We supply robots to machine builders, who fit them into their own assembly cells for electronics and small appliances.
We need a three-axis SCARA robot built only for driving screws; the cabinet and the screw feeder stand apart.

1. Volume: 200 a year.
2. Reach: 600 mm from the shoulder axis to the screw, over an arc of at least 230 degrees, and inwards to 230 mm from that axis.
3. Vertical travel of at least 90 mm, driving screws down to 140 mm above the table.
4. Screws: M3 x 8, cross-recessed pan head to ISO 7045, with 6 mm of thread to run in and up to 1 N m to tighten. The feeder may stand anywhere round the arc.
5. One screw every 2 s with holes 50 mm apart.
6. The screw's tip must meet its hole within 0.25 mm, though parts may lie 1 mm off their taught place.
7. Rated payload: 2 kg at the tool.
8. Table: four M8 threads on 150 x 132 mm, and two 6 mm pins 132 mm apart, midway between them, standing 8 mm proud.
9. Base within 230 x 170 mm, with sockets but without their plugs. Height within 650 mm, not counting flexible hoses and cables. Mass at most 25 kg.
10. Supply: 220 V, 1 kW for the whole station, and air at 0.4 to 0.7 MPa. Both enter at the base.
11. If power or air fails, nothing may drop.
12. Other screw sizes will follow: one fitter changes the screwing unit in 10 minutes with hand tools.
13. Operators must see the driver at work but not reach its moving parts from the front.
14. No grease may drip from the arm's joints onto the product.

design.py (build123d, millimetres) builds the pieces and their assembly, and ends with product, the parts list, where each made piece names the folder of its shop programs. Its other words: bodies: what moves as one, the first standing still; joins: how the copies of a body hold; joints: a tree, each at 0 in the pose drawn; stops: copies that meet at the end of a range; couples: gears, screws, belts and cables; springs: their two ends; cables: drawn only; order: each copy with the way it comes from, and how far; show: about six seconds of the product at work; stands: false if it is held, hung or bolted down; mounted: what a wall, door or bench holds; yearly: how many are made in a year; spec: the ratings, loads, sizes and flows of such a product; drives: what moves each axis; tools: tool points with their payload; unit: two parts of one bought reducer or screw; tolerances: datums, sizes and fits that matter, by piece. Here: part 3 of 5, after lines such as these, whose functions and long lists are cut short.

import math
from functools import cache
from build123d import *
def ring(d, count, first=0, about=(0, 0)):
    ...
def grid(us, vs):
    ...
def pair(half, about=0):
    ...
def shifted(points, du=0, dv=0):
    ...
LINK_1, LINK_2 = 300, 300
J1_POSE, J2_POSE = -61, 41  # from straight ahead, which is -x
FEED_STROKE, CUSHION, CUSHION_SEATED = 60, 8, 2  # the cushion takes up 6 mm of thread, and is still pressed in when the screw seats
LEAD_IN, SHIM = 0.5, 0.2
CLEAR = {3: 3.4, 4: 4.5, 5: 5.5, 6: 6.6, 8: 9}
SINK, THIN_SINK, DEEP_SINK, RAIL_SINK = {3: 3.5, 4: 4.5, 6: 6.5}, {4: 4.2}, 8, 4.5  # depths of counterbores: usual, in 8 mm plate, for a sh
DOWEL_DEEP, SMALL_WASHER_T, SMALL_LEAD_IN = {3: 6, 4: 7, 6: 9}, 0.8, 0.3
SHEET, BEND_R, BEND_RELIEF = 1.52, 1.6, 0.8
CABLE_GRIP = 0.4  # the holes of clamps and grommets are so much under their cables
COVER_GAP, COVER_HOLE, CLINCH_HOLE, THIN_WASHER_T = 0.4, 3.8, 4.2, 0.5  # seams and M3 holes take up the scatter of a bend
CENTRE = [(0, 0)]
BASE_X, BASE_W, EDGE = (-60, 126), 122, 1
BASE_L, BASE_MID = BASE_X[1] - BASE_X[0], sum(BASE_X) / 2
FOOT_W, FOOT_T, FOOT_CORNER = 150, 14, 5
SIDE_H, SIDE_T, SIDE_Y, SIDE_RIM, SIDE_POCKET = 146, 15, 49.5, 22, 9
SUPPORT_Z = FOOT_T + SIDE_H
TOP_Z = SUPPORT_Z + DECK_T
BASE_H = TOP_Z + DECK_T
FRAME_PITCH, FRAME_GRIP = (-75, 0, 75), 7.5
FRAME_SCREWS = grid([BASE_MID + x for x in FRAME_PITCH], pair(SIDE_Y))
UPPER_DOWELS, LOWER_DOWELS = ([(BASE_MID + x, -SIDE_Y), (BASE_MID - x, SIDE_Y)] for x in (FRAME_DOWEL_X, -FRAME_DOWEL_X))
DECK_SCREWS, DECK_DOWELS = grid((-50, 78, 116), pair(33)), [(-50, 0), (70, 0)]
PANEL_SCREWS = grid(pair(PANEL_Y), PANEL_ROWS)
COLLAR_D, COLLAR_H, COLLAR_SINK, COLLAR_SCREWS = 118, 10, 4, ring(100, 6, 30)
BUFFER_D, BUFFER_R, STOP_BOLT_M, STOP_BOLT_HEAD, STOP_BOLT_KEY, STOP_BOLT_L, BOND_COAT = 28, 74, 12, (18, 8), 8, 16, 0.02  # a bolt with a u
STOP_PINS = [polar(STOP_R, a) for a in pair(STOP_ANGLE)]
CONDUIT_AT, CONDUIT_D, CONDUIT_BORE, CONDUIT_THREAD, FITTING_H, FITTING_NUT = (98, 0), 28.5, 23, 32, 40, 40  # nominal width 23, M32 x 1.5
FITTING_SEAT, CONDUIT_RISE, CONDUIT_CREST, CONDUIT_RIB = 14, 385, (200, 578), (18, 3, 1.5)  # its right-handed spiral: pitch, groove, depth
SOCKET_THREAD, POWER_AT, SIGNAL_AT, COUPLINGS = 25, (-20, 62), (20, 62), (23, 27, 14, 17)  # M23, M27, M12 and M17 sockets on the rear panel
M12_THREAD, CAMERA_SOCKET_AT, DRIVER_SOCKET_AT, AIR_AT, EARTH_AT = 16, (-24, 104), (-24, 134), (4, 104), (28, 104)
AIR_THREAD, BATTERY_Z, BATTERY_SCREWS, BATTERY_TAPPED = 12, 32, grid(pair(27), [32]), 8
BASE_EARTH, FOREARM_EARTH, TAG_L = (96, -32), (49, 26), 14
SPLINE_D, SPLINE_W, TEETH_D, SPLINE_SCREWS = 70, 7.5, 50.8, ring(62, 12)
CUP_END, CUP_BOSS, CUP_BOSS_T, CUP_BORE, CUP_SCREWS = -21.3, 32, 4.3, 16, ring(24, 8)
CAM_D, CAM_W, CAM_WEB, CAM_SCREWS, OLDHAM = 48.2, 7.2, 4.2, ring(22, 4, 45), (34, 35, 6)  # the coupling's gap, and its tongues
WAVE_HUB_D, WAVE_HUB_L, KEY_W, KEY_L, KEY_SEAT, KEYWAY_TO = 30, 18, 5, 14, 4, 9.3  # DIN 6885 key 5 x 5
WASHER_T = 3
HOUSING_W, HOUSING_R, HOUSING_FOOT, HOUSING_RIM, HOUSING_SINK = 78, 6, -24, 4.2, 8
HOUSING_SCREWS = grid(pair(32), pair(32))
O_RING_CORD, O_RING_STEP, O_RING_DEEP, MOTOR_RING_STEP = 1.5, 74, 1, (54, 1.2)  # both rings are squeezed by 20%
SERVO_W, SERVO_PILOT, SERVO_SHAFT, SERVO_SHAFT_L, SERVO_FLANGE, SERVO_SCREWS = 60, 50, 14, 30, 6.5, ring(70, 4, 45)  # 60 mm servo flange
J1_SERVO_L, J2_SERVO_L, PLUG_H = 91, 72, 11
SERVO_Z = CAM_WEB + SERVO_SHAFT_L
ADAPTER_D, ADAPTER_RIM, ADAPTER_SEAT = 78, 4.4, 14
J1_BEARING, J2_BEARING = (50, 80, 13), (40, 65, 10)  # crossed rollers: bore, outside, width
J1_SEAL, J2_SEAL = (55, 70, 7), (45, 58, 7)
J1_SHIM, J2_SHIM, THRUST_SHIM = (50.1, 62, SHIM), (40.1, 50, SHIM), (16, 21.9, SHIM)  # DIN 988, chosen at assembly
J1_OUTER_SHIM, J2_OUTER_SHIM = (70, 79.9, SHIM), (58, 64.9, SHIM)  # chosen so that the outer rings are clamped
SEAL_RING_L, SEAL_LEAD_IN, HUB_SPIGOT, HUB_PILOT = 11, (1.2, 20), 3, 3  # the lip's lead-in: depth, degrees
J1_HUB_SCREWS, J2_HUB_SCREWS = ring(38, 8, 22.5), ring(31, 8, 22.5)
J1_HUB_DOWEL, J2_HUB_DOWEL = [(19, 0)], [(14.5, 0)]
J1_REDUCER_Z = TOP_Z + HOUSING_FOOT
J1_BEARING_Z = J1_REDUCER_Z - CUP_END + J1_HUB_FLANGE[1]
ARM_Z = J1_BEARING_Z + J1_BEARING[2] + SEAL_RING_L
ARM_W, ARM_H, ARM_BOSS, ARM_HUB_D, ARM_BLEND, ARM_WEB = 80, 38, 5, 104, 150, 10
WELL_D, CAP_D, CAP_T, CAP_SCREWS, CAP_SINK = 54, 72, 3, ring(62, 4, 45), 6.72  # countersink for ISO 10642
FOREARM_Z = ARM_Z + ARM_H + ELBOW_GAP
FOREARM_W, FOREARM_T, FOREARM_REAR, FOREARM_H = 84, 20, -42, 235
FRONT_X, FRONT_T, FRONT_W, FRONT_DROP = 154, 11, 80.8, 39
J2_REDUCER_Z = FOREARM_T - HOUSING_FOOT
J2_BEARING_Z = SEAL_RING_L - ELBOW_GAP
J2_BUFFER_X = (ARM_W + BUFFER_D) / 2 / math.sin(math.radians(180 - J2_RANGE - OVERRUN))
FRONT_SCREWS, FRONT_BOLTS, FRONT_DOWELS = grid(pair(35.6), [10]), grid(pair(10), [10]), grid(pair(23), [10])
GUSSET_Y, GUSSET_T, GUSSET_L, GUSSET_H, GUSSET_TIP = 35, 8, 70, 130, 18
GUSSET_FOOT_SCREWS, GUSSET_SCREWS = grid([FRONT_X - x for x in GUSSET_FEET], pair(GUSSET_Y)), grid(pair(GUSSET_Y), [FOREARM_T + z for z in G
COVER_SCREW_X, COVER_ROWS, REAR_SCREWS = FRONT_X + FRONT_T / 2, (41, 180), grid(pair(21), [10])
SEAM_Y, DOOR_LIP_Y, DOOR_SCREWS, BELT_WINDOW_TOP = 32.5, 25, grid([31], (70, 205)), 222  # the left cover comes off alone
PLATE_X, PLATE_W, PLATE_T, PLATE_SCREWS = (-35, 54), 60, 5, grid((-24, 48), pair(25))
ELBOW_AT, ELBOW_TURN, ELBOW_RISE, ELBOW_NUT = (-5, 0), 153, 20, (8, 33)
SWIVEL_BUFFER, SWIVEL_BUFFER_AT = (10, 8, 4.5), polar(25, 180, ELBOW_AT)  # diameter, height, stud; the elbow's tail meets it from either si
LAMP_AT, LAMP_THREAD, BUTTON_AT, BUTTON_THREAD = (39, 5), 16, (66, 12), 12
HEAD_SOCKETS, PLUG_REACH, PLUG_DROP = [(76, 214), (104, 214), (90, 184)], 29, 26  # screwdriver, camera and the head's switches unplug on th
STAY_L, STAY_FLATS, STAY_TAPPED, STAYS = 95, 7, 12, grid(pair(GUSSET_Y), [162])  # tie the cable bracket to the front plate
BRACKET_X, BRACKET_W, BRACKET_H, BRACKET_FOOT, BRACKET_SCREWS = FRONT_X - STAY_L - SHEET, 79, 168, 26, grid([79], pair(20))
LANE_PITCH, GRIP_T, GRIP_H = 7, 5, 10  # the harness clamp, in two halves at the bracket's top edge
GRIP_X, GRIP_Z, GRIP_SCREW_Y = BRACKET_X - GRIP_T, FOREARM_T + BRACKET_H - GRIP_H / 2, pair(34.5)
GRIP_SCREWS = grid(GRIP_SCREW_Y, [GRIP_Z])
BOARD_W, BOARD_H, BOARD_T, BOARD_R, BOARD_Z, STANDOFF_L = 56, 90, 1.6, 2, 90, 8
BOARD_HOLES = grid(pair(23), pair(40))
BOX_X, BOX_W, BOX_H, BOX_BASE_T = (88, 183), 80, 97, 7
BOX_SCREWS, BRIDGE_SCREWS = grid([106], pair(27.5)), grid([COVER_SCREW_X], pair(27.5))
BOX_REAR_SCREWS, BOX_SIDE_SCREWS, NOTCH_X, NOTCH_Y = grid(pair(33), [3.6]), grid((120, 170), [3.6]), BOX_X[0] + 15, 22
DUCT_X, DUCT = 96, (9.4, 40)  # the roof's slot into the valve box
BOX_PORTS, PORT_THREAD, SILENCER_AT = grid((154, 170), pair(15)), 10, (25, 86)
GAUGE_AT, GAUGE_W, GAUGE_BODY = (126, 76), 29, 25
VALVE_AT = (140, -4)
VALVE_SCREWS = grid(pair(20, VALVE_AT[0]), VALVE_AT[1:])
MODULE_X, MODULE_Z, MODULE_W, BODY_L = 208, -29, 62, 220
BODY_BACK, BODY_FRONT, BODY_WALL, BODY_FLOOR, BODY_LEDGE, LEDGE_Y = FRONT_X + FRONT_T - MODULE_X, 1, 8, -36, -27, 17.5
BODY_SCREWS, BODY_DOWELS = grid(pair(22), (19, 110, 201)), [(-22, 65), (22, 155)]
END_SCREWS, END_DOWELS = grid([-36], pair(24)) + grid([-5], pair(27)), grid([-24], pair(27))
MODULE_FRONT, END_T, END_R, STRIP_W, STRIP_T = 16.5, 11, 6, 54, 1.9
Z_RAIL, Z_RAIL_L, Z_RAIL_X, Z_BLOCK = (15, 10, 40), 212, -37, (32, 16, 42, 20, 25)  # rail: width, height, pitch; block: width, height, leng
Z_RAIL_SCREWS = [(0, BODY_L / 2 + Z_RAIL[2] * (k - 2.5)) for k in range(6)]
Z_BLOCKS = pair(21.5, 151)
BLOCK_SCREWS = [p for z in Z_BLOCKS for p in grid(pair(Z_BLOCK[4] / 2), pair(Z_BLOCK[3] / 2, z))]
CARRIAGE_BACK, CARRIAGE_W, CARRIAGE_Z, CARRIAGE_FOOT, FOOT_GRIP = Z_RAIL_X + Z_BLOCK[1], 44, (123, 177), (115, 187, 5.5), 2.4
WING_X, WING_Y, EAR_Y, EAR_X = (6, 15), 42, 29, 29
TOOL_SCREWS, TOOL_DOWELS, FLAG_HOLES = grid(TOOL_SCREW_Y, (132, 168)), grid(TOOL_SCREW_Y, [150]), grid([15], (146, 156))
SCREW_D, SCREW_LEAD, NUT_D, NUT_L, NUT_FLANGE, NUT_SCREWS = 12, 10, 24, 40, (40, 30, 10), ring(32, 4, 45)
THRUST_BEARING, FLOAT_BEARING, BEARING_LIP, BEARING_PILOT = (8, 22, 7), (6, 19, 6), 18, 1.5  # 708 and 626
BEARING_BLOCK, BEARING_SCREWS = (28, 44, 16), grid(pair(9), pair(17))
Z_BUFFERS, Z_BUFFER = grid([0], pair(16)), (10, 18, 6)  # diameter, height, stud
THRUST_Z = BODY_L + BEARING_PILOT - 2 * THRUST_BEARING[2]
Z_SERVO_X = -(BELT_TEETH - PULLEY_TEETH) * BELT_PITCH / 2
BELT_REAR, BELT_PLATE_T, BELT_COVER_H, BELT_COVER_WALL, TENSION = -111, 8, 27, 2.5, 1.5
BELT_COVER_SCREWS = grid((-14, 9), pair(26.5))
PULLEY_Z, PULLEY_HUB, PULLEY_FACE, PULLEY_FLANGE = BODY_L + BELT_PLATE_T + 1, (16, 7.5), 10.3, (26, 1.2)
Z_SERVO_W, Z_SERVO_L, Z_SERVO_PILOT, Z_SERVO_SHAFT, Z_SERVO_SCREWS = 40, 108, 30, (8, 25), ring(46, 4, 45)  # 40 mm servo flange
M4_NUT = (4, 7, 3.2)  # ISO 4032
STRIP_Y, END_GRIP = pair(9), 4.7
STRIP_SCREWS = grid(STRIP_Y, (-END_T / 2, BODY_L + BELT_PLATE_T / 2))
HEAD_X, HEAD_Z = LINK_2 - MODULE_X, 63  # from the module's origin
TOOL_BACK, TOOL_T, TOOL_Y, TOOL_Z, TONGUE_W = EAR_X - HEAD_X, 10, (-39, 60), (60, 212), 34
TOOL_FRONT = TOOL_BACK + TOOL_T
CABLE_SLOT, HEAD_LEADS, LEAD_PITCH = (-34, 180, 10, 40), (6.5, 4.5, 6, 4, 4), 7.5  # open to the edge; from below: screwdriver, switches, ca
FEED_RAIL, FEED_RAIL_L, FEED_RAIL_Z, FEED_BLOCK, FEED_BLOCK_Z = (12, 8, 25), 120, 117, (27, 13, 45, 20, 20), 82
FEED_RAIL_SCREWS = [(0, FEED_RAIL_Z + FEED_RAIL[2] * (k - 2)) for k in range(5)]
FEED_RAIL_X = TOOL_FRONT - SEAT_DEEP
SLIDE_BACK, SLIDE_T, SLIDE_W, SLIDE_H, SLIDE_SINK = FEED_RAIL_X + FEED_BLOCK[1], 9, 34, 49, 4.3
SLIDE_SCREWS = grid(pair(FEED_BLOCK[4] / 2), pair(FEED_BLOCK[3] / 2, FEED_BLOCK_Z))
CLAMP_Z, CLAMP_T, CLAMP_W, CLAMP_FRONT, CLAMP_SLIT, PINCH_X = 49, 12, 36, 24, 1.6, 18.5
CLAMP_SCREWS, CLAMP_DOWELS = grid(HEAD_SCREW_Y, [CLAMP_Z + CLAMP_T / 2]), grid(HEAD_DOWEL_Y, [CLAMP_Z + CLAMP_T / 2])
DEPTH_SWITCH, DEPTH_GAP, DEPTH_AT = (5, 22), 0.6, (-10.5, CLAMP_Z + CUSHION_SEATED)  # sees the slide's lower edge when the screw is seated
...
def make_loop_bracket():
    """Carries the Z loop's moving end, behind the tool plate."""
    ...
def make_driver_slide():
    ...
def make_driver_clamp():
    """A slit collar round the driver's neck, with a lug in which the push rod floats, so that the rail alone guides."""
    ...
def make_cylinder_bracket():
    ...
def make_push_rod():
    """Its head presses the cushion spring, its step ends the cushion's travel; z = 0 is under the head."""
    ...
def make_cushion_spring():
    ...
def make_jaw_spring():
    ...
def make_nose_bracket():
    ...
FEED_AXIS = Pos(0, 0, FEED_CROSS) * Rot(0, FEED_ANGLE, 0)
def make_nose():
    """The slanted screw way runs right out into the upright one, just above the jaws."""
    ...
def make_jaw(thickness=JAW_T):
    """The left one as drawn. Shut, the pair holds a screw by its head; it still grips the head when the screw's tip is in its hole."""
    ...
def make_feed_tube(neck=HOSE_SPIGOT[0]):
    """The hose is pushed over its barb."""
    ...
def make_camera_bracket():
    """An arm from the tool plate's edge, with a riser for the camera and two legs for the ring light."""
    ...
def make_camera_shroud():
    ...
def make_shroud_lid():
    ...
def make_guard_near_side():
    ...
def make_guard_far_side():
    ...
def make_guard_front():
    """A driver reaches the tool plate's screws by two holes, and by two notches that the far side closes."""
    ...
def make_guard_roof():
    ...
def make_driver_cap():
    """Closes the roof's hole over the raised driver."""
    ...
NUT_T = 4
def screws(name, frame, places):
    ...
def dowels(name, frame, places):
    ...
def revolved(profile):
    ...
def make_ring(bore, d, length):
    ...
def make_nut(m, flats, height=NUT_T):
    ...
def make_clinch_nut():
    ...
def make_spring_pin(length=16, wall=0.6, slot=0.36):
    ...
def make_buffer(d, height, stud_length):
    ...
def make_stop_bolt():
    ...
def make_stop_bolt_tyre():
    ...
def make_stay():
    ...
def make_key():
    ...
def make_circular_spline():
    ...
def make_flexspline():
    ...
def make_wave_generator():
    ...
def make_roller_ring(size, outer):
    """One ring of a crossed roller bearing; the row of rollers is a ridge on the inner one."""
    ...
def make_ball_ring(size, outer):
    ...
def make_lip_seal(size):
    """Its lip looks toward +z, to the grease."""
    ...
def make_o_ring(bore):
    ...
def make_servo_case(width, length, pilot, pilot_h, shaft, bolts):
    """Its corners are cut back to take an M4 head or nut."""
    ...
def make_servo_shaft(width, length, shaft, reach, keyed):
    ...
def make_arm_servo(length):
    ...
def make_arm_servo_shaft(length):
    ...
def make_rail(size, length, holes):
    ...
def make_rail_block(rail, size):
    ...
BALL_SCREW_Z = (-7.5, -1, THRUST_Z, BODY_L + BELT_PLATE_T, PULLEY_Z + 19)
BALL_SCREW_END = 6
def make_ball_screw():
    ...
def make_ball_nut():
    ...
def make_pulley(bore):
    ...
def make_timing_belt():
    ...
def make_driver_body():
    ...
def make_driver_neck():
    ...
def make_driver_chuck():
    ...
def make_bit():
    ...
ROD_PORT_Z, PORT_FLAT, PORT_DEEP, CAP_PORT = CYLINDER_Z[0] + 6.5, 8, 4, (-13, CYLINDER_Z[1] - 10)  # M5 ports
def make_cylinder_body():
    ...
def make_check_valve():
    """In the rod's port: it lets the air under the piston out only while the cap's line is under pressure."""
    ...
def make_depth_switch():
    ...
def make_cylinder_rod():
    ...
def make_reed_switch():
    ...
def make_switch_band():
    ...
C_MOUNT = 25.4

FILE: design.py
def make_camera():
    low, high = CAMERA_Z
    with BuildPart() as camera:
        extrude(panel(Plane.XY.offset(low), pair(CAMERA_W / 2), pair(CAMERA_W / 2), 2), high - low, dir=(0, 0, 1))
        disc(12, high, high + 16)  # plug
        hole(on("-z", low, CENTRE), C_MOUNT, 5)
        hole(on("-y", -CAMERA_W / 2, shifted(CAMERA_SCREWS, -CAMERA_AT[0])), 3, 4.5)
    return camera.part


def make_lens():
    r = LENS_D / 2
    return revolved([(0, 4), (C_MOUNT / 2, 4), (C_MOUNT / 2, 0), (r, 0), (r, -12), (r - 1, -12), (r - 1, -15), (r, -15), (r, -30), (r - 1.5, -30), (r - 1.5, -34), (r, -34), (r, -LENS_L), (r - 2, -LENS_L), (r - 3, 3 - LENS_L), (0, 2 - LENS_L)])


def make_ring_light():
    (low, high), r = LIGHT_Z, LIGHT_D / 2
    with BuildPart() as light:
        revolve(outline(Plane.XZ, [(LIGHT_BORE / 2, high), (r, high, 1), (r, low, 1), (r - 3, low), (LIGHT_BORE / 2, low + 7)]), Axis.Z)
        sunk(on("-z", low, shifted(LIGHT_SCREWS, -CAMERA_AT[0], -CAMERA_AT[1])), 3, high - low, DEEP_SINK)
    return light.part


# ---- Bought: fittings and electrics, with the panel's face on z = 0
def make_panel_part(thread, length, shape, bore=0):
    return revolved([(bore / 2, -length), (thread / 2, -length), (thread / 2, 0), *shape, (bore / 2, shape[-1][1])])


def make_socket(thread, coupling):
    """A keyed round socket."""
    with BuildPart() as socket:
        add(make_panel_part(thread, 10, [(thread / 2 + 3, 0), (thread / 2 + 3, 3), (coupling / 2, 3), (coupling / 2, 16)]))
        disc(coupling - 4, 6, 16, mode=CUT)
        block((coupling / 2 - 3.5, coupling / 2 - 1), pair(1), (6, 16))
        for p in ring(0.4 * thread, 6):
            disc(1.2, 6, 13, p)
    return socket.part


def make_plug(coupling, lead):
    """An angled plug on its socket, with its lead toward -y."""
    with BuildPart() as plug:
        disc(coupling + 4, 7, 19)  # coupling nut
        disc(coupling, 19, PLUG_REACH + 7)
        with Locations((0, 0, PLUG_REACH)):
            Cylinder(lead / 2 + 2.5, PLUG_DROP, rotation=(90, 0, 0), align=UP)
        disc(coupling, 7, 16, mode=CUT)
    return plug.part


def make_push_in(thread, tube, height):
    with BuildPart() as fitting:
        add(make_panel_part(thread, 9, [(thread / 2 - 0.5, 0), (thread / 2 - 0.5, height - 3), (tube / 2 + 1, height - 3), (tube / 2 + 1, height - 1.2), (thread / 2 - 0.5, height - 1.2), (thread / 2 - 0.5, height)]))
        hexagon(thread + 2, 0, 4)
        disc(tube + 0.2, -9, height, mode=CUT)
    return fitting.part

def make_conduit_fitting():
    r, mouth = FITTING_NUT / 2, CONDUIT_D / 2 + 0.05
    return make_panel_part(CONDUIT_THREAD, NUT_T + 12, [(r - 1.5, 0), (r - 1.5, 7), (17, 8), (17, 10), (r, 11, 2), (r, FITTING_H, 3), (mouth, FITTING_H), (mouth, FITTING_SEAT)], CONDUIT_BORE)


def make_conduit_riser():
    """The conduit's straight foot, with its spiral groove."""
    (pitch, groove, deep), r, top = CONDUIT_RIB, CONDUIT_D / 2, CONDUIT_RISE - BASE_H - NUT_T
    profile = outline(Plane.XZ, [(r + 1, -groove / 2 - 0.5), (r - deep, -groove / 4), (r - deep, groove / 4), (r + 1, groove / 2 + 0.5)])
    turn = sweep(profile, Helix(pitch, pitch, r), is_frenet=True)
    with BuildPart() as riser:
        disc(CONDUIT_D, FITTING_SEAT, top)
        disc(CONDUIT_BORE, FITTING_SEAT, top, mode=CUT)
        for z in range(FITTING_H - pitch, top, pitch):
            add(Pos(0, 0, z) * turn, mode=CUT)
    return riser.part


ELBOW_AXIS = Pos(0, 0, ELBOW_RISE) * Rot(0, 45, 0)


def make_conduit_elbow():
    (low, high), r = ELBOW_NUT, FITTING_NUT / 2
    with BuildPart() as elbow:
        with Locations(ELBOW_AXIS):
            add(revolved([(0, -29), (15.5, -29), (15.5, low), (r, low, 2), (r, high, 2), (0, high)]))
        split(bisect_by=Plane.XY.offset(0.3))
        disc(CONDUIT_THREAD + 6, 0.3, 13)
        disc(CONDUIT_THREAD + 3.2, 0, 4.1, mode=CUT)
        with Locations(ELBOW_AXIS):
            disc(CONDUIT_BORE, 0, high, mode=CUT)
            disc(CONDUIT_D + 0.6, low + 4, high, mode=CUT)
            Sphere(CONDUIT_BORE / 2 + 1.5, mode=CUT)
        disc(CONDUIT_BORE, -20, ELBOW_RISE, mode=CUT)
    return elbow.part


def make_conduit_swivel():
    return make_panel_part(CONDUIT_THREAD, PLATE_T + NUT_T + 2, [(CONDUIT_THREAD / 2 + 1.5, 0), (CONDUIT_THREAD / 2 + 1.5, 4)], CONDUIT_BORE)


def make_lamp():
    return make_panel_part(LAMP_THREAD, 30, [(10.5, 0), (10.5, 11, 8), (1, 11)])


def make_button():
    return make_panel_part(BUTTON_THREAD, 20, [(8, 0), (8, 3, 1), (6.5, 3), (6.5, 8, 1), (4.5, 8), (4.5, 11, 1), (1, 11)])


def make_silencer():
    return make_panel_part(PORT_THREAD, 8, [(7, 0), (7, 4), (6, 4), (6, 9, 2), (1, 9)])


def make_roof_grommet():
    with BuildPart() as grommet:
        for z, thickness, lip, mode in ((0, 1.5, 1.5, Mode.ADD), (-SHEET, SHEET, 0, Mode.ADD), (-SHEET - 1.5, 1.5, 1.5, Mode.ADD), (-SHEET - 1.5, SHEET + 3, -1.2, CUT)):
            extrude(panel(Plane.XY.offset(z), pair(DUCT[0] / 2 + lip), pair(DUCT[1] / 2 + lip), 4 + lip), thickness, dir=(0, 0, 1), mode=mode)
    return grommet.part


def lead_height(k):
    return CABLE_SLOT[1] + LEAD_PITCH * (k - 2)


def make_cable_grommet():
    """Grips the head's leads and tubes; it slides into the tool plate's notch, and the guard shuts it in."""
    y = CABLE_SLOT[0]
    with BuildPart() as grommet:
        for x, thickness, lip in ((TOOL_BACK - 1.5, 1.5, 1.5), (TOOL_BACK, TOOL_T, 0), (TOOL_FRONT, 1.5, 1.5)):
            extrude(cable_notch(x, lip), thickness, dir=(1, 0, 0))
        for k, d in enumerate(HEAD_LEADS):
            hole(on("+x", TOOL_FRONT + 1.5, [(y, lead_height(k))]), d - CABLE_GRIP, TOOL_T + 3)
    return grommet.part


def make_loop_clamp(hand):
    """The conduit leaves toward -y; a split rubber insert, which goes in either way round, grips each lead."""
    half, end = LOOP_CLAMP_W / 2, LOOP_CLAMP_L / 2
    with BuildPart() as clamp:
        extrude(panel(Plane.XY, pair(LOOP_EARS / 2), pair(end), 2), EAR_T, dir=(0, 0, 1))
        extrude(outline(across_y(0), mirrored([(half, 0), (half, LOOP_AXIS + half, 12)])), end, both=True)
        hole(on("-y", -end, [(0, LOOP_AXIS)]), LOOP_D, LOOP_CLAMP_L - LOOP_INSERT)
        for d, (x, z) in zip(HEAD_LEADS, LOOP_LEADS):
            hole(on("+y", end, [(hand * x, LOOP_AXIS + z)]), d - CABLE_GRIP, LOOP_INSERT)
        hole(on("+z", EAR_T, LOOP_SCREWS), CLEAR[3], EAR_T)
    return clamp.part


def make_tube_clip():
    length, width, height = TUBE_CLIP
    with BuildPart() as clip:
        block(pair(length / 2), pair(width / 2), (0, height))
        block(pair(3.2), pair(width / 2), (EAR_T, height), CUT)
        for x in pair(TUBE_PITCH / 2):
            hole(on("+y", width / 2, [(x, height - 3)]), HEAD_LEADS[-1], width)
            block(pair(1.5, x), pair(width / 2), (height - 3, height), CUT)  # the tube snaps in
        hole(on("+z", EAR_T, CENTRE), CLEAR[3], EAR_T)
    return clip.part


GAUGE_DEEP, MANIFOLD_H = 26, 14


def make_pressure_switch():
    with BuildPart() as switch:
        extrude(panel(Plane.XY, pair(GAUGE_W / 2), pair(GAUGE_W / 2), 2), 3, dir=(0, 0, 1))
        block(pair(GAUGE_BODY / 2), pair(GAUGE_BODY / 2), (-GAUGE_DEEP, 0))
        block(pair(10), (-6, 11), (2, 3), CUT)
        for x in (-6, 0, 6):  # keys
            block(pair(2, x), (-12, -9), (3, 3.6))
    return switch.part


def make_pressure_display():
    with BuildPart() as window:
        block(pair(10), (-6, 11), (2, 2.8))
    return window.part


def make_panel_clip():
    with BuildPart() as clip:
        block(pair(GAUGE_W / 2 + 1), pair(GAUGE_W / 2 + 1), (-SHEET - 5, -SHEET))
        block(pair(GAUGE_BODY / 2), pair(GAUGE_BODY / 2), (-SHEET - 5, -SHEET), CUT)
    return clip.part


def make_valve_manifold():
    with BuildPart() as manifold:
        block(pair(24), pair(20), (0, MANIFOLD_H))
        for x in pair(7):
            block(pair(5, x), pair(20), (MANIFOLD_H, MANIFOLD_H + 18))
            block(pair(4.5, x), (-20, -2), (MANIFOLD_H + 18, MANIFOLD_H + 26))  # coil
        hole(on("+z", MANIFOLD_H, shifted(VALVE_SCREWS, -VALVE_AT[0], -VALVE_AT[1])), CLEAR[3], MANIFOLD_H)
    return manifold.part


def make_battery_box():
    with BuildPart() as box:
        extrude(panel(Plane.XY, pair(9), pair(32), 3), 19, dir=(0, 0, -1))
        hole(on("+z", 0, grid([0], [y for y, _ in BATTERY_SCREWS])), 3, BATTERY_TAPPED)
    return box.part


def make_earth_tag():
    with BuildPart() as tag:
        disc(8.5, 0, SMALL_WASHER_T)
        block((0, TAG_L), pair(2), (0, SMALL_WASHER_T))
        disc(4.3, 0, SMALL_WASHER_T, mode=CUT)
    return tag.part


# ---- Where the links and sub-assemblies stand
FLIP = Rot(180, 0, 0)
BASE = Location()
ARM = Pos(0, 0, ARM_Z) * Rot(0, 0, 180 + J1_POSE)
FOREARM = ARM * Pos(LINK_1, 0, FOREARM_Z - ARM_Z) * Rot(0, 0, J2_POSE)
MODULE = FOREARM * Pos(MODULE_X, 0, MODULE_Z)
HEAD = MODULE * Pos(HEAD_X, 0, HEAD_Z)
ROOF = FOREARM * Pos(0, 0, FOREARM_H)
CYLINDER, CAMERA = HEAD * Pos(*CYLINDER_AT), HEAD * Pos(*CAMERA_AT)
REDUCERS = [Pos(0, 0, J1_REDUCER_Z) * FLIP, FOREARM * Pos(0, 0, J2_REDUCER_Z)]
OUTPUTS = [REDUCERS[0] * Rot(0, 0, -180 - J1_POSE), REDUCERS[1] * Rot(0, 0, -J2_POSE)]  # turned with the inner arm
Z_SERVO = MODULE * Pos(Z_SERVO_X, 0, BODY_L) * Rot(0, 0, 180) * FLIP
PULLEYS = [MODULE * Pos(0, 0, PULLEY_Z), MODULE * Pos(Z_SERVO_X, 0, PULLEY_Z) * Rot(0, 0, 180)]
ELBOW = ROOF * Pos(*ELBOW_AT, PLATE_T) * Rot(0, 0, ELBOW_TURN)
GAUGE = ROOF * Location(Plane((GAUGE_AT[0], BOX_W / 2, GAUGE_AT[1]), (-1, 0, 0), (0, 1, 0)))
BOARD = FOREARM * Location(Plane((BRACKET_X + STANDOFF_L, 0, FOREARM_T + BOARD_Z), (0, 1, 0), (1, 0, 0)))
JAWS = [HEAD, HEAD * Rot(0, 0, 180)]
REAR_OUT, REAR_IN = BASE_X[1] + SHEET, BASE_X[1]
FRONT_FACE = FRONT_X + FRONT_T
OUTWARD = Rot(90, 0, 0)  # on the far side, with y upright
HEAD_PLUGS = [FOREARM * Pos(x, -FOREARM_W / 2, z) * OUTWARD for x, z in HEAD_SOCKETS]
LOOP_CLAMPS = [frame * Pos(x, y, z) * OUTWARD for frame, y, (x, z) in ((FOREARM, -FOREARM_W / 2, LOOP_START), (HEAD, TOOL_Y[0], LOOP_END))]
CLIP = FOREARM * Pos(TUBE_CLIP_AT[0], -FOREARM_W / 2, TUBE_CLIP_AT[1]) * OUTWARD
SWITCH_PLACES = [CYLINDER, CYLINDER * Pos(0, 0, FEED_STROKE)]  # bit down, bit up
CHECK_VALVE = CYLINDER * Location(Plane((-PORT_FLAT, 0, ROD_PORT_Z), (0, 0, 1), (-1, 0, 0)))
HOSE_UNION = HEAD * Pos(*HOSE_UNION_AT, GUARD_Z[1])
STOP_BOLTS = [ARM * Pos(BUFFER_R, 0, ARM_BOSS) * FLIP, FOREARM * Pos(J2_BUFFER_X, 0, 0) * FLIP]
EARTHS = [Location(Plane((REAR_IN, *EARTH_AT), (0, 0, 1), (-1, 0, 0))), Pos(*BASE_EARTH, FOOT_T) * Rot(0, 0, 180), FOREARM * Pos(*FOREARM_EARTH, FOREARM_T) * Rot(0, 0, -90)]
TAG_TOP = THIN_WASHER_T + SMALL_WASHER_T
PLASTIC_SEATS = (on("+y", TOOL_Y[1] + GUARD_T, grid([EDGE_X], GUARD_NEAR_SCREWS)) + on("-y", TOOL_Y[0] - GUARD_T, grid([EDGE_X], GUARD_FAR_SCREWS)) + on("+z", SHROUD_TOP + LID_T, LID_SCREW))
ON_WASHERS = [p * Pos(0, 0, THIN_WASHER_T) for p in PLASTIC_SEATS]

if __name__ == "__main__":
    assembly = Compound(children=[
        Pos(0, 0, TOP_Z) * make_top_plate(),  # Top plate-1
        Pos(0, 0, SUPPORT_Z) * make_support_plate(),  # Support plate-1
        *[Pos(BASE_MID, y, FOOT_T) * Rot(0, 0, 180 * (y > 0)) * make_side_plate() for y in pair(SIDE_Y)],  # Side plate
        BASE * make_foot_plate(),  # Foot plate-1
        *screws("Frame screw", BASE, on("+z", SUPPORT_Z + FRAME_GRIP, FRAME_SCREWS) + on("-z", FOOT_T - FRAME_GRIP, FRAME_SCREWS)),  # Frame screw
        *screws("Top plate screw", BASE, on("-z", SUPPORT_Z, DECK_SCREWS)),  # Top plate screw
        *dowels("Deck dowel", BASE, on("+z", TOP_Z - DOWEL_DEEP[6], DECK_DOWELS)),  # Deck dowel
        *dowels("Frame dowel", BASE, on("+z", SUPPORT_Z - DOWEL_DEEP[6], UPPER_DOWELS) + on("-z", FOOT_T + DOWEL_DEEP[6], LOWER_DOWELS)),  # Frame dowel
        *[p * make_stop_pin() for p in on("+z", BASE_H, STOP_PINS)],  # Stop pin
        Pos(BASE_X[0] - SHEET, 0, 0) * make_service_panel(),  # Service panel-1
        Pos(REAR_IN, 0, 0) * make_connector_panel(),  # Connector panel-1
        *screws("Panel screw", BASE, on("-x", BASE_X[0] - SHEET, PANEL_SCREWS) + on("+x", REAR_OUT, PANEL_SCREWS)),  # Panel screw
        on("+x", REAR_OUT, [POWER_AT])[0] * make_socket(SOCKET_THREAD, COUPLINGS[0]),  # Power socket-1
        on("+x", REAR_OUT, [SIGNAL_AT])[0] * make_socket(SOCKET_THREAD, COUPLINGS[1]),  # Signal socket-1
        on("+x", REAR_OUT, [CAMERA_SOCKET_AT])[0] * make_socket(M12_THREAD, COUPLINGS[2]),  # Camera socket-1
        on("+x", REAR_OUT, [DRIVER_SOCKET_AT])[0] * make_socket(M12_THREAD, COUPLINGS[3]),  # Screwdriver socket-1
        on("+x", REAR_OUT, [AIR_AT])[0] * make_push_in(AIR_THREAD, 6, 16),  # Air inlet-1
        *[p * make_nut(SOCKET_THREAD, 30) for p in on("-x", REAR_IN, [POWER_AT, SIGNAL_AT])],  # Lock nut M25
        *[p * make_nut(CONDUIT_THREAD, 36) for p in (Pos(*CONDUIT_AT, BASE_H), ROOF * Pos(*ELBOW_AT) * FLIP)],  # Lock nut M32
        *[p * make_nut(M12_THREAD, 20) for p in on("-x", REAR_IN, [CAMERA_SOCKET_AT, DRIVER_SOCKET_AT]) + [ROOF * Pos(*LAMP_AT) * FLIP] + [FOREARM * p for p in on("+y", SHEET - FOREARM_W / 2, HEAD_SOCKETS)]],  # Lock nut M16
        *[p * make_nut(AIR_THREAD, 15) for p in on("-x", REAR_IN, [AIR_AT]) + [ROOF * Pos(*BUTTON_AT, -SHEET) * FLIP, HOSE_UNION * FLIP]],  # Lock nut M12
        *screws("Earth screw", BASE, on("+x", REAR_OUT, [EARTH_AT]) + [p * Pos(0, 0, TAG_TOP) for p in EARTHS[1:]]),  # Earth screw
        *[p * make_ring(4.3, 8, THIN_WASHER_T) for p in EARTHS + [FOREARM * p for p in on("+z", FOREARM_T + SHEET, BRACKET_SCREWS)]],  # Toothed washer
        *[p * Pos(0, 0, THIN_WASHER_T) * make_earth_tag() for p in EARTHS],  # Earth tag
        EARTHS[0] * Pos(0, 0, TAG_TOP) * make_nut(*M4_NUT),  # Earth nut-1
        Location(Plane((REAR_IN, 0, BATTERY_Z), (0, 0, 1), (1, 0, 0))) * make_battery_box(),  # Encoder battery-1
        *screws("Battery box screw", BASE, on("+x", REAR_OUT, BATTERY_SCREWS)),  # Battery box screw
        Pos(*CONDUIT_AT, BASE_H + NUT_T) * make_conduit_fitting(),  # Conduit fitting-1
        Pos(*CONDUIT_AT, BASE_H + NUT_T) * make_conduit_riser(),  # Conduit-1
        # J1 and J2
        Pos(0, 0, J1_BEARING_Z) * make_roller_ring(J1_BEARING, True),  # J1 bearing outer ring-1
        Pos(0, 0, J1_BEARING_Z) * make_roller_ring(J1_BEARING, False),  # J1 bearing inner ring-1
        Pos(0, 0, J1_BEARING_Z + J1_BEARING[2]) * make_ring(*J1_OUTER_SHIM),  # J1 outer shim-1
        Pos(0, 0, BASE_H) * make_collar(),  # Collar-1
        *screws("Collar screw", BASE, on("+z", BASE_H + COLLAR_H - COLLAR_SINK, COLLAR_SCREWS)),  # Collar screw
        Pos(0, 0, BASE_H + COLLAR_H - LEAD_IN) * FLIP * make_lip_seal(J1_SEAL),  # J1 lip seal-1
        ARM * Pos(0, 0, -SEAL_RING_L) * make_ring(*J1_SHIM),  # J1 shim-1
        ARM * Pos(0, 0, SHIM - SEAL_RING_L) * make_shoulder_seal_ring(),  # Shoulder seal ring-1
        OUTPUTS[0] * Pos(0, 0, CUP_END) * make_shoulder_hub(),  # Shoulder hub-1
        FOREARM * Pos(0, 0, J2_BEARING_Z) * make_roller_ring(J2_BEARING, True),  # J2 bearing outer ring-1
        FOREARM * Pos(0, 0, J2_BEARING_Z) * make_roller_ring(J2_BEARING, False),  # J2 bearing inner ring-1
        FOREARM * Pos(0, 0, J2_BEARING_Z + J2_BEARING[2]) * make_ring(*J2_OUTER_SHIM),  # J2 outer shim-1
        FOREARM * Pos(0, 0, LEAD_IN) * make_lip_seal(J2_SEAL),  # J2 lip seal-1
        FOREARM * Pos(0, 0, J2_BEARING_Z) * FLIP * make_ring(*J2_SHIM),  # J2 shim-1
        FOREARM * Pos(0, 0, J2_BEARING_Z - SHIM) * FLIP * make_elbow_seal_ring(),  # Elbow seal ring-1
        OUTPUTS[1] * Pos(0, 0, CUP_END) * make_elbow_hub(),  # Elbow hub-1
        *dowels("Hub dowel", ARM, on("+z", HUB_SPIGOT - DOWEL_DEEP[3], J1_HUB_DOWEL) + on("-z", ARM_H - HUB_SPIGOT + DOWEL_DEEP[3], shifted(J2_HUB_DOWEL, LINK_1))),  # Hub dowel
        *[r * make_spline_housing() for r in REDUCERS],  # Spline housing
        *[s for r in REDUCERS for s in screws("Housing screw", r, on("+z", HOUSING_RIM - HOUSING_SINK, HOUSING_SCREWS))],  # Housing screw
        OUTPUTS[0] * make_flexspline(),  # J1 flexspline-1
        OUTPUTS[1] * make_flexspline(),  # J2 flexspline-1
        *[r * Pos(0, 0, CUP_END + CUP_BOSS_T) * make_flexspline_washer() for r in OUTPUTS],  # Flexspline washer
        *[s for r in OUTPUTS for s in screws("Flexspline screw", r, on("+z", CUP_END + CUP_BOSS_T + WASHER_T, CUP_SCREWS))],  # Flexspline screw
        REDUCERS[0] * make_circular_spline(),  # J1 circular spline-1
        REDUCERS[1] * make_circular_spline(),  # J2 circular spline-1
        *[r * Pos(0, 0, (HOUSING_RIM - O_RING_DEEP + ADAPTER_RIM) / 2) * make_o_ring(SPLINE_D) for r in REDUCERS],  # O-ring
        *[r * Pos(0, 0, SERVO_Z - MOTOR_RING_STEP[1] / 2) * make_o_ring(SERVO_PILOT) for r in REDUCERS],  # Motor O-ring
        *[r * make_motor_adapter() for r in REDUCERS],  # Motor adapter
        *[s for r in REDUCERS for s in screws("Circular spline screw", r, on("+z", ADAPTER_SEAT, SPLINE_SCREWS))],  # Circular spline screw
        REDUCERS[0] * make_wave_generator(),  # J1 wave generator-1
        REDUCERS[1] * make_wave_generator(),  # J2 wave generator-1
        *[r * Pos(0, 0, CAM_WEB) * make_wave_generator_hub() for r in REDUCERS],  # Wave generator hub
        *[r * Pos(0, 0, CAM_WEB + WAVE_HUB_L / 2) * make_key() for r in REDUCERS],  # Key
        *[s for r in REDUCERS for s in screws("Key set screw", r, on("+x", KEY_SEAT + KEY_W + 5, [(0, CAM_WEB + WAVE_HUB_L / 2)]))],  # Key set screw
        *[s for r in REDUCERS for s in screws("Wave generator screw", r, on("-z", 0, CAM_SCREWS))],  # Wave generator screw
        *[s for r in REDUCERS for s in screws("Shaft end screw", r, on("-z", 0, CENTRE))],  # Shaft end screw
        REDUCERS[0] * Pos(0, 0, SERVO_Z) * make_arm_servo(J1_SERVO_L),  # J1 servo-1
        REDUCERS[0] * Pos(0, 0, SERVO_Z) * make_arm_servo_shaft(J1_SERVO_L),  # J1 servo rotor-1
        REDUCERS[1] * Pos(0, 0, SERVO_Z) * make_arm_servo(J2_SERVO_L),  # J2 servo-1
        REDUCERS[1] * Pos(0, 0, SERVO_Z) * make_arm_servo_shaft(J2_SERVO_L),  # J2 servo rotor-1
        *[s for r in REDUCERS for s in screws("Servo screw", r, on("+z", SERVO_Z + SERVO_FLANGE, SERVO_SCREWS))],  # Servo screw
        # Inner arm
        ARM * make_inner_arm(),  # Inner arm-1
        *screws("Shoulder screw", ARM, on("+z", HUB_SPIGOT + ARM_WEB, J1_HUB_SCREWS)),  # Shoulder screw
        *screws("Elbow screw", ARM, on("-z", ARM_H - HUB_SPIGOT - ARM_WEB, shifted(J2_HUB_SCREWS, LINK_1))),  # Elbow screw
        *[ARM * p * make_joint_cap() for p in (Pos(0, 0, ARM_H), Pos(LINK_1, 0, ARM_BOSS) * FLIP)],  # Joint cap
        *screws("Cap screw", ARM, on("+z", ARM_H, CAP_SCREWS) + on("-z", ARM_BOSS, shifted(CAP_SCREWS, LINK_1))),  # Cap screw
        *[p * make_stop_bolt() for p in STOP_BOLTS],  # Stop bolt
        *[p * make_stop_bolt_tyre() for p in STOP_BOLTS],  # Joint buffer
        # Forearm
        FOREARM * make_forearm_plate(),  # Forearm plate-1
        FOREARM * Pos(FRONT_X, 0, 0) * make_front_plate(),  # Front plate-1
        *screws("Front plate screw", FOREARM, on("+x", FRONT_FACE, FRONT_SCREWS)),  # Front plate screw
        *screws("Front plate bolt with thread lock", FOREARM, on("+x", FRONT_FACE - SINK[6], FRONT_BOLTS)),  # Front plate bolt with thread lock
        *dowels("Plate dowel", FOREARM, on("+x", FRONT_X - DOWEL_DEEP[4], FRONT_DOWELS)),  # Plate dowel
        *dowels("Plate dowel", MODULE, on("-x", BODY_BACK + DOWEL_DEEP[4], BODY_DOWELS) + on("+x", EAR_X - DOWEL_DEEP[4], TOOL_DOWELS)),  # Plate dowel
        *[FOREARM * Pos(FRONT_X, y, FOREARM_T) * make_gusset() for y in pair(GUSSET_Y)],  # Gusset
        *screws("Gusset foot screw", FOREARM, on("-z", DEEP_SINK, GUSSET_FOOT_SCREWS)),  # Gusset foot screw
        *screws("Gusset screw", FOREARM, on("+x", FRONT_FACE - SINK[4], GUSSET_SCREWS + STAYS)),  # Gusset screw
        FOREARM * Pos(BRACKET_X, 0, FOREARM_T) * make_cable_bracket(),  # Cable bracket-1
        *screws("Bracket screw with thread lock", FOREARM, on("+z", FOREARM_T + SHEET + THIN_WASHER_T, BRACKET_SCREWS)),  # Bracket screw with thread lock
        *[FOREARM * Pos(GRIP_X, 0, GRIP_Z) * Rot(0, turn, 0) * make_harness_clamp() for turn in (0, 180)],  # Harness clamp
        *screws("Harness clamp screw", FOREARM, on("-x", GRIP_X - GRIP_T, GRIP_SCREWS)),  # Harness clamp screw
        *[FOREARM * p * make_stay() for p in on("+x", BRACKET_X + SHEET, STAYS)],  # Stay
        *screws("Stay screw", FOREARM, on("-x", BRACKET_X, STAYS)),  # Stay screw
        *[BOARD * Pos(*p, -STANDOFF_L) * make_ring(3, CLINCH_HOLE, STANDOFF_L) for p in BOARD_HOLES],  # Standoff
        BOARD * make_io_board(),  # IO board-1
        *screws("Board screw", BOARD, on("+z", BOARD_T, BOARD_HOLES)),  # Board screw
        FOREARM * make_left_cover(),  # Left cover-1
        FOREARM * make_right_cover(),  # Right cover-1
        FOREARM * Pos(FOREARM_REAR, 0, 0) * make_rear_cover(),  # Rear cover-1
        *[s for side, y in zip(("-y", "+y"), pair(FOREARM_W / 2)) for s in screws("Cover screw", FOREARM, on(side, y, grid([COVER_SCREW_X], COVER_ROWS)))],  # Cover screw
        *screws("Cover screw", FOREARM, on("-x", FOREARM_REAR, REAR_SCREWS)),  # Cover screw
        *[FOREARM * p * make_clinch_nut() for p in on("+x", FOREARM_REAR + SHEET, DOOR_SCREWS) + on("+y", SHEET - FOREARM_W / 2, FAR_SIDE_SCREWS) + on("+x", BRACKET_X + SHEET, GRIP_SCREWS)],  # Clinch nut
        *screws("Door screw", FOREARM, on("-x", FOREARM_REAR - SHEET, DOOR_SCREWS)),  # Door screw
        ROOF * make_conduit_plate(),  # Conduit plate-1
        *screws("Roof screw", ROOF, on("-z", -SHEET, PLATE_SCREWS + BOX_SCREWS)),  # Roof screw
        ELBOW * make_conduit_swivel(),  # Conduit swivel-1
        ELBOW * make_conduit_elbow(),  # Conduit elbow-1
        ROOF * Pos(*SWIVEL_BUFFER_AT, PLATE_T) * make_buffer(*SWIVEL_BUFFER),  # Swivel buffer-1
        ROOF * Pos(*LAMP_AT, PLATE_T) * make_lamp(),  # Servo-on lamp-1
        ROOF * Pos(*BUTTON_AT) * make_button(),  # Brake release button-1
        HEAD_PLUGS[0] * make_socket(M12_THREAD, COUPLINGS[3]),  # Screwdriver head socket-1
        HEAD_PLUGS[1] * make_socket(M12_THREAD, COUPLINGS[2]),  # Camera head socket-1
        HEAD_PLUGS[2] * make_socket(M12_THREAD, COUPLINGS[2]),  # Switch head socket-1
        HEAD_PLUGS[0] * make_plug(COUPLINGS[3], HEAD_LEADS[0]),  # Screwdriver plug-1
        HEAD_PLUGS[1] * make_plug(COUPLINGS[2], HEAD_LEADS[2]),  # Camera plug-1
        HEAD_PLUGS[2] * make_plug(COUPLINGS[2], HEAD_LEADS[1]),  # Switch plug-1
        ROOF * Pos(DUCT_X, 0, 0) * make_roof_grommet(),  # Roof grommet-1
        LOOP_CLAMPS[0] * make_loop_clamp(1),  # Forearm loop clamp-1
        CLIP * make_tube_clip(),  # Tube clip-1
        *screws("Loop screw", FOREARM, on("-y", -FOREARM_W / 2 - EAR_T, FAR_SIDE_SCREWS)),  # Loop screw
        # Valve box
        ROOF * make_valve_box_base(),  # Valve box base-1
        *screws("Bridge screw", ROOF, on("+z", BOX_BASE_T, BRIDGE_SCREWS)),  # Bridge screw
        ROOF * make_valve_box_hood(),  # Valve box hood-1
        ROOF * Pos(BOX_X[1], 0, 0) * make_valve_box_front(),  # Valve box front-1
        ROOF * Pos(0, BOX_W / 2 - SHEET, 0) * make_valve_box_face(),  # Valve box face-1
        ROOF * Pos(0, -BOX_W / 2, 0) * make_valve_box_back(),  # Valve box back-1
        *screws("Hood screw", ROOF, on("-x", BOX_X[0], BOX_REAR_SCREWS) + on("-y", -BOX_W / 2, BOX_SIDE_SCREWS)),  # Hood screw
        ROOF * Pos(*VALVE_AT, BOX_BASE_T) * make_valve_manifold(),  # Valve manifold-1
        *screws("Manifold screw", ROOF, on("+z", BOX_BASE_T + MANIFOLD_H, VALVE_SCREWS)),  # Manifold screw
        *[ROOF * p * make_push_in(PORT_THREAD, 4, 12) for p in on("+z", BOX_H, BOX_PORTS)],  # Air outlet
        ROOF * on("-x", BOX_X[0], [SILENCER_AT])[0] * make_silencer(),  # Silencer-1
        *[ROOF * p * make_nut(PORT_THREAD, 12) for p in on("-z", BOX_H - SHEET, BOX_PORTS) + on("+x", BOX_X[0] + SHEET, [SILENCER_AT])],  # Lock nut M10
        GAUGE * make_pressure_switch(),  # Pressure switch-1
        GAUGE * make_pressure_display(),  # Pressure display-1
        GAUGE * make_panel_clip(),  # Panel clip-1
        # Z module
        MODULE * make_slide_body(),  # Slide body-1
        *screws("Slide body screw", MODULE, on("-x", BODY_BACK - FRONT_T, BODY_SCREWS)),  # Slide body screw

        MODULE * Pos(Z_RAIL_X, 0, BODY_L / 2) * make_rail(Z_RAIL, Z_RAIL_L, len(Z_RAIL_SCREWS)),  # Z rail-1
        *screws("Rail screw", MODULE, on("+x", Z_RAIL_X + Z_RAIL[1] - RAIL_SINK, Z_RAIL_SCREWS)),  # Rail screw
        *[MODULE * Pos(Z_RAIL_X, 0, z) * make_rail_block(Z_RAIL, Z_BLOCK) for z in Z_BLOCKS],  # Z rail block
        MODULE * make_carriage(),  # Carriage-1
        *screws("Block screw with thread lock", MODULE, on("+x", CARRIAGE_BACK + FOOT_GRIP, BLOCK_SCREWS)),  # Block screw with thread lock
        MODULE * make_ball_screw(),  # Ball screw-1
        MODULE * Pos(0, 0, CARRIAGE_Z[0]) * make_ball_nut(),  # Ball nut-1
        *screws("Ball nut screw", MODULE, on("-z", CARRIAGE_Z[0] - NUT_FLANGE[2], NUT_SCREWS)),  # Ball nut screw
        MODULE * make_end_cap(),  # End cap-1
        MODULE * Pos(0, 0, BALL_SCREW_Z[1] - FLOAT_BEARING[2]) * make_ball_ring(FLOAT_BEARING, True),  # Floating bearing outer ring-1
        MODULE * Pos(0, 0, BALL_SCREW_Z[1] - FLOAT_BEARING[2]) * make_ball_ring(FLOAT_BEARING, False),  # Floating bearing inner ring-1
        MODULE * Pos(0, 0, BODY_L) * make_bearing_block(),  # Bearing block-1
        *[MODULE * Pos(0, 0, THRUST_Z + k * THRUST_BEARING[2]) * make_ball_ring(THRUST_BEARING, True) for k in (0, 1)],  # Thrust bearing outer ring
        *[MODULE * Pos(0, 0, THRUST_Z + k * THRUST_BEARING[2]) * make_ball_ring(THRUST_BEARING, False) for k in (0, 1)],  # Thrust bearing inner ring
        MODULE * Pos(0, 0, BODY_L + BEARING_PILOT) * make_ring(*THRUST_SHIM),  # Thrust shim-1
        MODULE * Pos(0, 0, BODY_L + BEARING_PILOT) * make_nut(THRUST_BEARING[0], 10.5, 6),  # Bearing lock nut-1
        *[MODULE * p * make_buffer(*Z_BUFFER) for p in on("+z", 0, Z_BUFFERS) + on("-z", BODY_L - BEARING_BLOCK[2], Z_BUFFERS)],  # Z buffer
        MODULE * Pos(0, 0, BODY_L) * make_belt_plate(),  # Belt plate-1
        *dowels("End dowel", MODULE, on("+z", BODY_L - DOWEL_DEEP[3], END_DOWELS)),  # End dowel
        *screws("End screw", MODULE, on("-z", -END_GRIP, END_SCREWS) + on("+z", BODY_L + END_GRIP, END_SCREWS + BEARING_SCREWS)),  # End screw
        Z_SERVO * make_servo_case(Z_SERVO_W, Z_SERVO_L, Z_SERVO_PILOT, 2.5, Z_SERVO_SHAFT[0], Z_SERVO_SCREWS),  # Z servo-1
        Z_SERVO * make_servo_shaft(Z_SERVO_W, Z_SERVO_L, *Z_SERVO_SHAFT, False),  # Z servo rotor-1
        *[MODULE * p * make_ring(4.3, 9, SMALL_WASHER_T) for p in on("+z", BODY_L + BELT_PLATE_T, shifted(Z_SERVO_SCREWS, Z_SERVO_X))],  # Washer
        *screws("Z servo screw", MODULE, on("+z", BODY_L + BELT_PLATE_T + SMALL_WASHER_T, shifted(Z_SERVO_SCREWS, Z_SERVO_X))),  # Z servo screw
        *[Z_SERVO * Pos(x, y, SERVO_FLANGE) * Rot(0, 0, math.degrees(math.atan2(y, x)) + 30) * make_nut(*M4_NUT) for x, y in Z_SERVO_SCREWS],  # Z servo nut
        PULLEYS[0] * make_pulley(BALL_SCREW_END),  # Screw pulley-1
        PULLEYS[1] * make_pulley(Z_SERVO_SHAFT[0]),  # Motor pulley-1
        *[s for p, d in zip(PULLEYS, (BALL_SCREW_END, Z_SERVO_SHAFT[0])) for s in screws("Pulley set screw", p, on("+x", d / 2 + 3.5, [(0, PULLEY_HUB[1] / 2)]))],  # Pulley set screw
        MODULE * Pos(Z_SERVO_X / 2, 0, PULLEY_Z + PULLEY_HUB[1] + PULLEY_FLANGE[1] + PULLEY_FACE / 2) * make_timing_belt(),  # Timing belt-1
        MODULE * Pos(0, 0, BODY_L + BELT_PLATE_T) * make_belt_cover(),  # Belt cover-1
        *screws("Belt cover screw", MODULE, on("+z", BODY_L + BELT_PLATE_T + BELT_COVER_H - DEEP_SINK, BELT_COVER_SCREWS)),  # Belt cover screw
        MODULE * Pos(MODULE_FRONT, 0, 0) * make_slide_cover(),  # Slide cover-1
        *screws("Slide cover screw", MODULE, on("+x", MODULE_FRONT + STRIP_T, STRIP_SCREWS)),  # Slide cover screw
        # Head
        HEAD * make_tool_plate(),  # Tool plate-1
        *screws("Tool plate screw", MODULE, on("+x", EAR_X + TOOL_T, TOOL_SCREWS)),  # Tool plate screw
        HEAD * make_cable_grommet(),  # Cable grommet-1
        HEAD * make_loop_bracket(),  # Loop bracket-1
        *[HEAD * p * make_clinch_nut() for p in on("+y", TOOL_Y[0] + SHEET, shifted(LOOP_SCREWS, *LOOP_END))],  # Clinch nut
        LOOP_CLAMPS[1] * make_loop_clamp(-1),  # Head loop clamp-1
        *screws("Loop screw", HEAD, on("-y", TOOL_Y[0] - EAR_T, shifted(LOOP_SCREWS, *LOOP_END)) + on("-x", TOOL_BACK - SHEET, LOOP_FOOT_SCREWS)),  # Loop screw
        HEAD * Pos(FEED_RAIL_X, 0, FEED_RAIL_Z) * make_rail(FEED_RAIL, FEED_RAIL_L, len(FEED_RAIL_SCREWS)),  # Feed rail-1
        *screws("Feed rail screw", HEAD, on("+x", FEED_RAIL_X + FEED_RAIL[1] - RAIL_SINK, FEED_RAIL_SCREWS)),  # Feed rail screw
        HEAD * Pos(FEED_RAIL_X, 0, FEED_BLOCK_Z) * make_rail_block(FEED_RAIL, FEED_BLOCK),  # Feed rail block-1
        HEAD * make_driver_slide(),  # Driver slide-1
        *screws("Driver slide screw", HEAD, on("+x", SLIDE_BACK + SLIDE_T - SLIDE_SINK, SLIDE_SCREWS)),  # Driver slide screw
        HEAD * Pos(0, 0, CLAMP_Z) * make_driver_clamp(),  # Driver clamp-1
        *screws("Clamp screw", HEAD, on("-x", SLIDE_BACK + SLIDE_SINK, CLAMP_SCREWS)),  # Clamp screw
        *dowels("Head dowel", HEAD, on("-x", SLIDE_BACK + SLIDE_T + DOWEL_DEEP[3], CLAMP_DOWELS) + on("-x", TOOL_FRONT + DOWEL_DEEP[3], NOSE_ARM_DOWELS) + on("+z", NOSE_TOP - DOWEL_DEEP[3], NOSE_DOWELS)),  # Head dowel
        *dowels("Head dowel", HEAD, on("-x", TOOL_FRONT + DOWEL_DEEP[3], MOUNT_DOWELS)),  # Head dowel
        HEAD * on("+x", SLIDE_BACK - DEPTH_GAP, [DEPTH_AT])[0] * make_depth_switch(),  # Depth switch-1
        HEAD * on("+x", TOOL_FRONT, [DEPTH_AT])[0] * make_nut(DEPTH_SWITCH[0], 7, 2.5),  # Depth switch nut-1
        *screws("Pinch screw", HEAD, on("-y", DEEP_SINK - CLAMP_W / 2, [(PINCH_X, CLAMP_Z + CLAMP_T / 2)])),  # Pinch screw
        HEAD * make_driver_body(),  # Screwdriver body-1
        HEAD * make_driver_neck(),  # Screwdriver neck-1
        HEAD * make_driver_chuck(),  # Screwdriver chuck-1
        HEAD * make_bit(),  # Bit-1
        *screws("Bit set screw", HEAD, on("-y", -BIT_D / 2 - 5.5, [(0, BIT_TOP - 5)])),  # Bit set screw
        HEAD * Pos(0, 0, CYLINDER_Z[0]) * make_cylinder_bracket(),  # Cylinder bracket-1
        *screws("Head bracket screw", HEAD, on("-x", TOOL_BACK + SINK[4], MOUNT_SCREWS + NOSE_ARM_SCREWS)),  # Head bracket screw
        CYLINDER * make_cylinder_body(),  # Feed cylinder-1
        CYLINDER * make_cylinder_rod(),  # Feed cylinder rod-1
        CYLINDER * Pos(0, 0, CYLINDER_Z[0] - MOUNT_LEDGE) * FLIP * make_nut(CYLINDER_THREAD, 12),  # Lock nut M10-6
        CHECK_VALVE * make_check_valve(),  # Pilot check valve-1
        *[p * make_reed_switch() for p in SWITCH_PLACES],  # Reed switch
        *[p * make_switch_band() for p in SWITCH_PLACES],  # Switch band
        CYLINDER * Pos(0, 0, PUSH_Z + PUSH_HEAD[1]) * make_nut(CYLINDER_ROD, 8, 2.7),  # Rod nut-1
        CYLINDER * Pos(0, 0, PUSH_Z) * make_push_rod(),  # Push rod-1
        CYLINDER * Pos(0, 0, CLAMP_Z + CLAMP_T) * make_cushion_spring(),  # Cushion spring-1
        CYLINDER * Pos(0, 0, CLAMP_Z - SMALL_WASHER_T) * make_ring(3.2, 9, SMALL_WASHER_T),  # Push rod washer-1
        *screws("Push rod screw", CYLINDER, on("-z", CLAMP_Z - SMALL_WASHER_T, CENTRE)),  # Push rod screw
        HEAD * Pos(0, 0, NOSE_TOP) * make_nose_bracket(),  # Nose bracket-1
        HEAD * make_nose(),  # Nose-1
        *screws("Nose screw", HEAD, on("+z", NOSE_TOP + NOSE_ARM_T - SINK[3], NOSE_SCREWS)),  # Nose screw
        HEAD * FEED_AXIS * Pos(0, 0, FEED_SEAT - FEED_SOCKET) * make_feed_tube(),  # Feed tube-1
        *[j * make_jaw() for j in JAWS],  # Jaw
        *[j * on("+y", JAW_SPRING_Y[0], [(0, JAW_SPRING_Z)])[0] * make_jaw_spring() for j in JAWS],  # Jaw spring
        *[HEAD * p * make_spring_pin() for p in on("+x", NOSE_REAR + 0.5, grid((JAW_PIVOT[0], -JAW_PIVOT[0]), JAW_PIVOT[1:]))],  # Jaw pin
        HEAD * make_camera_bracket(),  # Camera bracket-1
        *screws("Camera bracket screw", HEAD, on("+y", TOOL_Y[1] + CAMERA_ARM_T - THIN_SINK[4], grid([EDGE_X], CAMERA_ARM_SCREWS))),  # Camera bracket screw
        CAMERA * make_camera(),  # Camera-1
        *screws("Camera screw", HEAD, on("-y", TOOL_Y[1] + SINK[3], CAMERA_SCREWS)),  # Camera screw
        CAMERA * Pos(0, 0, CAMERA_Z[0]) * make_lens(),  # Lens-1
        CAMERA * make_ring_light(),  # Ring light-1
        *screws("Light screw", HEAD, on("-z", LIGHT_Z[0] + DEEP_SINK, LIGHT_SCREWS)),  # Light screw
        CAMERA * make_camera_shroud(),  # Camera shroud-1
        CAMERA * Pos(0, 0, SHROUD_TOP) * make_shroud_lid(),  # Shroud lid-1
        *screws("Lid screw", HEAD, ON_WASHERS[-1:]),  # Lid screw
        HEAD * Pos(0, TOOL_Y[1], 0) * make_guard_near_side(),  # Guard near side-1
        HEAD * Pos(0, TOOL_Y[0] - GUARD_T, 0) * make_guard_far_side(),  # Guard far side-1
        HEAD * Pos(GUARD_X[1], 0, 0) * make_guard_front(),  # Guard front-1
        HEAD * Pos(0, 0, GUARD_Z[1]) * make_guard_roof(),  # Guard roof-1
        HEAD * Pos(0, 0, GUARD_Z[1] + GUARD_T) * make_driver_cap(),  # Driver cap-1
        HOSE_UNION * Pos(0, 0, GUARD_T) * make_push_in(AIR_THREAD, FEED_TUBE[0], 8),  # Hose union-1
        *[HEAD * p * make_ring(3.2, 7, THIN_WASHER_T) for p in PLASTIC_SEATS],  # Small washer
        *screws("Guard screw", HEAD, ON_WASHERS[:-1]),  # Guard screw
    ])


# ---- The product
def point(frame, *xyz):
    return [round(v, 3) for v in (frame * Pos(*xyz)).position]


def way(frame, direction):
    v = WAYS.get(direction, direction)
    return [round(a - b, 5) for a, b in zip((frame * Pos(*v)).position, frame.position)]


def some(name, count, first=1):
    return [f"{name}-{k}" for k in range(first, first + count)]


def one(*names):
    return [f"{name}-1" for name in names]


def made(material, finish, *names, **more):
    return {name: {"folder": name.lower().replace(" ", "_"), "material": material, "finish": finish, **more} for name in names}


def bought(what, material, finish, grams, threads=(), **more):
    return {"bought": what, "material": material, "finish": finish, "grams": grams, **({"threads": list(threads)} if threads else {}), **more}


def inside(places, d, pitch, length, male=False):
    """Threads that run from these places into the piece."""
    return [{"male": male, "d": d, "pitch": pitch, "from": point(p, 0, 0, 0), "to": point(p, 0, 0, -length)} for p in places]


def stud(d, pitch, length, z=0):
    return inside([Pos(0, 0, z)], d, pitch, length, True)


def lock_nut(d, pitch, grams):
    return bought(f"lock nut M{d} x {pitch}", "brass", "nickel", grams, inside([Pos(0, 0, NUT_T)], d, pitch, NUT_T))


def arm_joint_pieces(name, watts, torque, ratio, rating, bearing, static, seal, grams):
    servo = f"AC servo motor 60 mm, 220 V {watts} W, {torque} N m, 5000 rpm, with shaft seal and 23 bit absolute encoder"
    reducer = f"strain wave reducer, cup set size 20, wave generator with Oldham coupling, {ratio} to 1, {rating} N m"
    rollers = "crossed roller bearing {} x {} x {}, split outer ring, {} kN".format(*bearing, static)
    return {
        f"{name} servo": bought(servo, "aluminium", "black paint", grams[0]),
        f"{name} servo rotor": bought(servo, "steel", "bright steel", grams[1], inside(on("-z", -SERVO_SHAFT_L, CENTRE), 5, 0.8, 10)),
        f"{name} circular spline": bought(reducer, "cast iron", "grey steel", 105),
        f"{name} flexspline": bought(reducer, "alloy steel", "bright steel", 45),
        f"{name} wave generator": bought(reducer, "bearing steel", "bright steel", 75),
        f"{name} bearing outer ring": bought(rollers, "bearing steel", "ground steel", grams[2]),
        f"{name} bearing inner ring": bought(rollers, "bearing steel", "ground steel", grams[3]),
        f"{name} lip seal": bought("rotary shaft seal {} x {} x {}, type A, nbr".format(*seal), "rubber", "black rubber", 20),
    }


ALU, SHEET_ALU, STEEL_SHEET = "aluminium 6061-T6", "aluminium 5052-H32", "steel DC01"
BRIGHT, SATIN, BLACK, CREAM, SLATE, SMOKED = "aluminium", "#a4a4a6 anodised", "#1e1e1e anodised", "#deddd3 paint", "#303238 paint", "#3a3a3a clear"
Z_MOTOR = "AC servo motor 40 mm, 220 V 100 W, 0.32 N m, 5000 rpm, with 23 bit absolute encoder and 24 V brake 0.32 N m"
BALL_SCREW = "ball screw and nut 12 x 10, thread 208 long, 3.9 kN"
Z_GUIDE = "profile rail and carriage miniature 15, standard, 212 long, 4.61 kN"
FEED_GUIDE = "profile rail and carriage miniature 12, long, 120 long, 3.72 kN"
DRIVER = "electric screwdriver, brushless gear motor 24 V 60 W with Hall encoder, 1.2 N m, 1000 rpm"
AIR_CYLINDER = "round air cylinder 16 x 60, magnetic piston, 121 N at 6 bar"
GAUGE_NAME = "digital pressure switch 0 to 1 MPa, 24 V"
SWIVEL = "45 degree swivel fitting M32 x 1.5 for corrugated conduit 28.5"
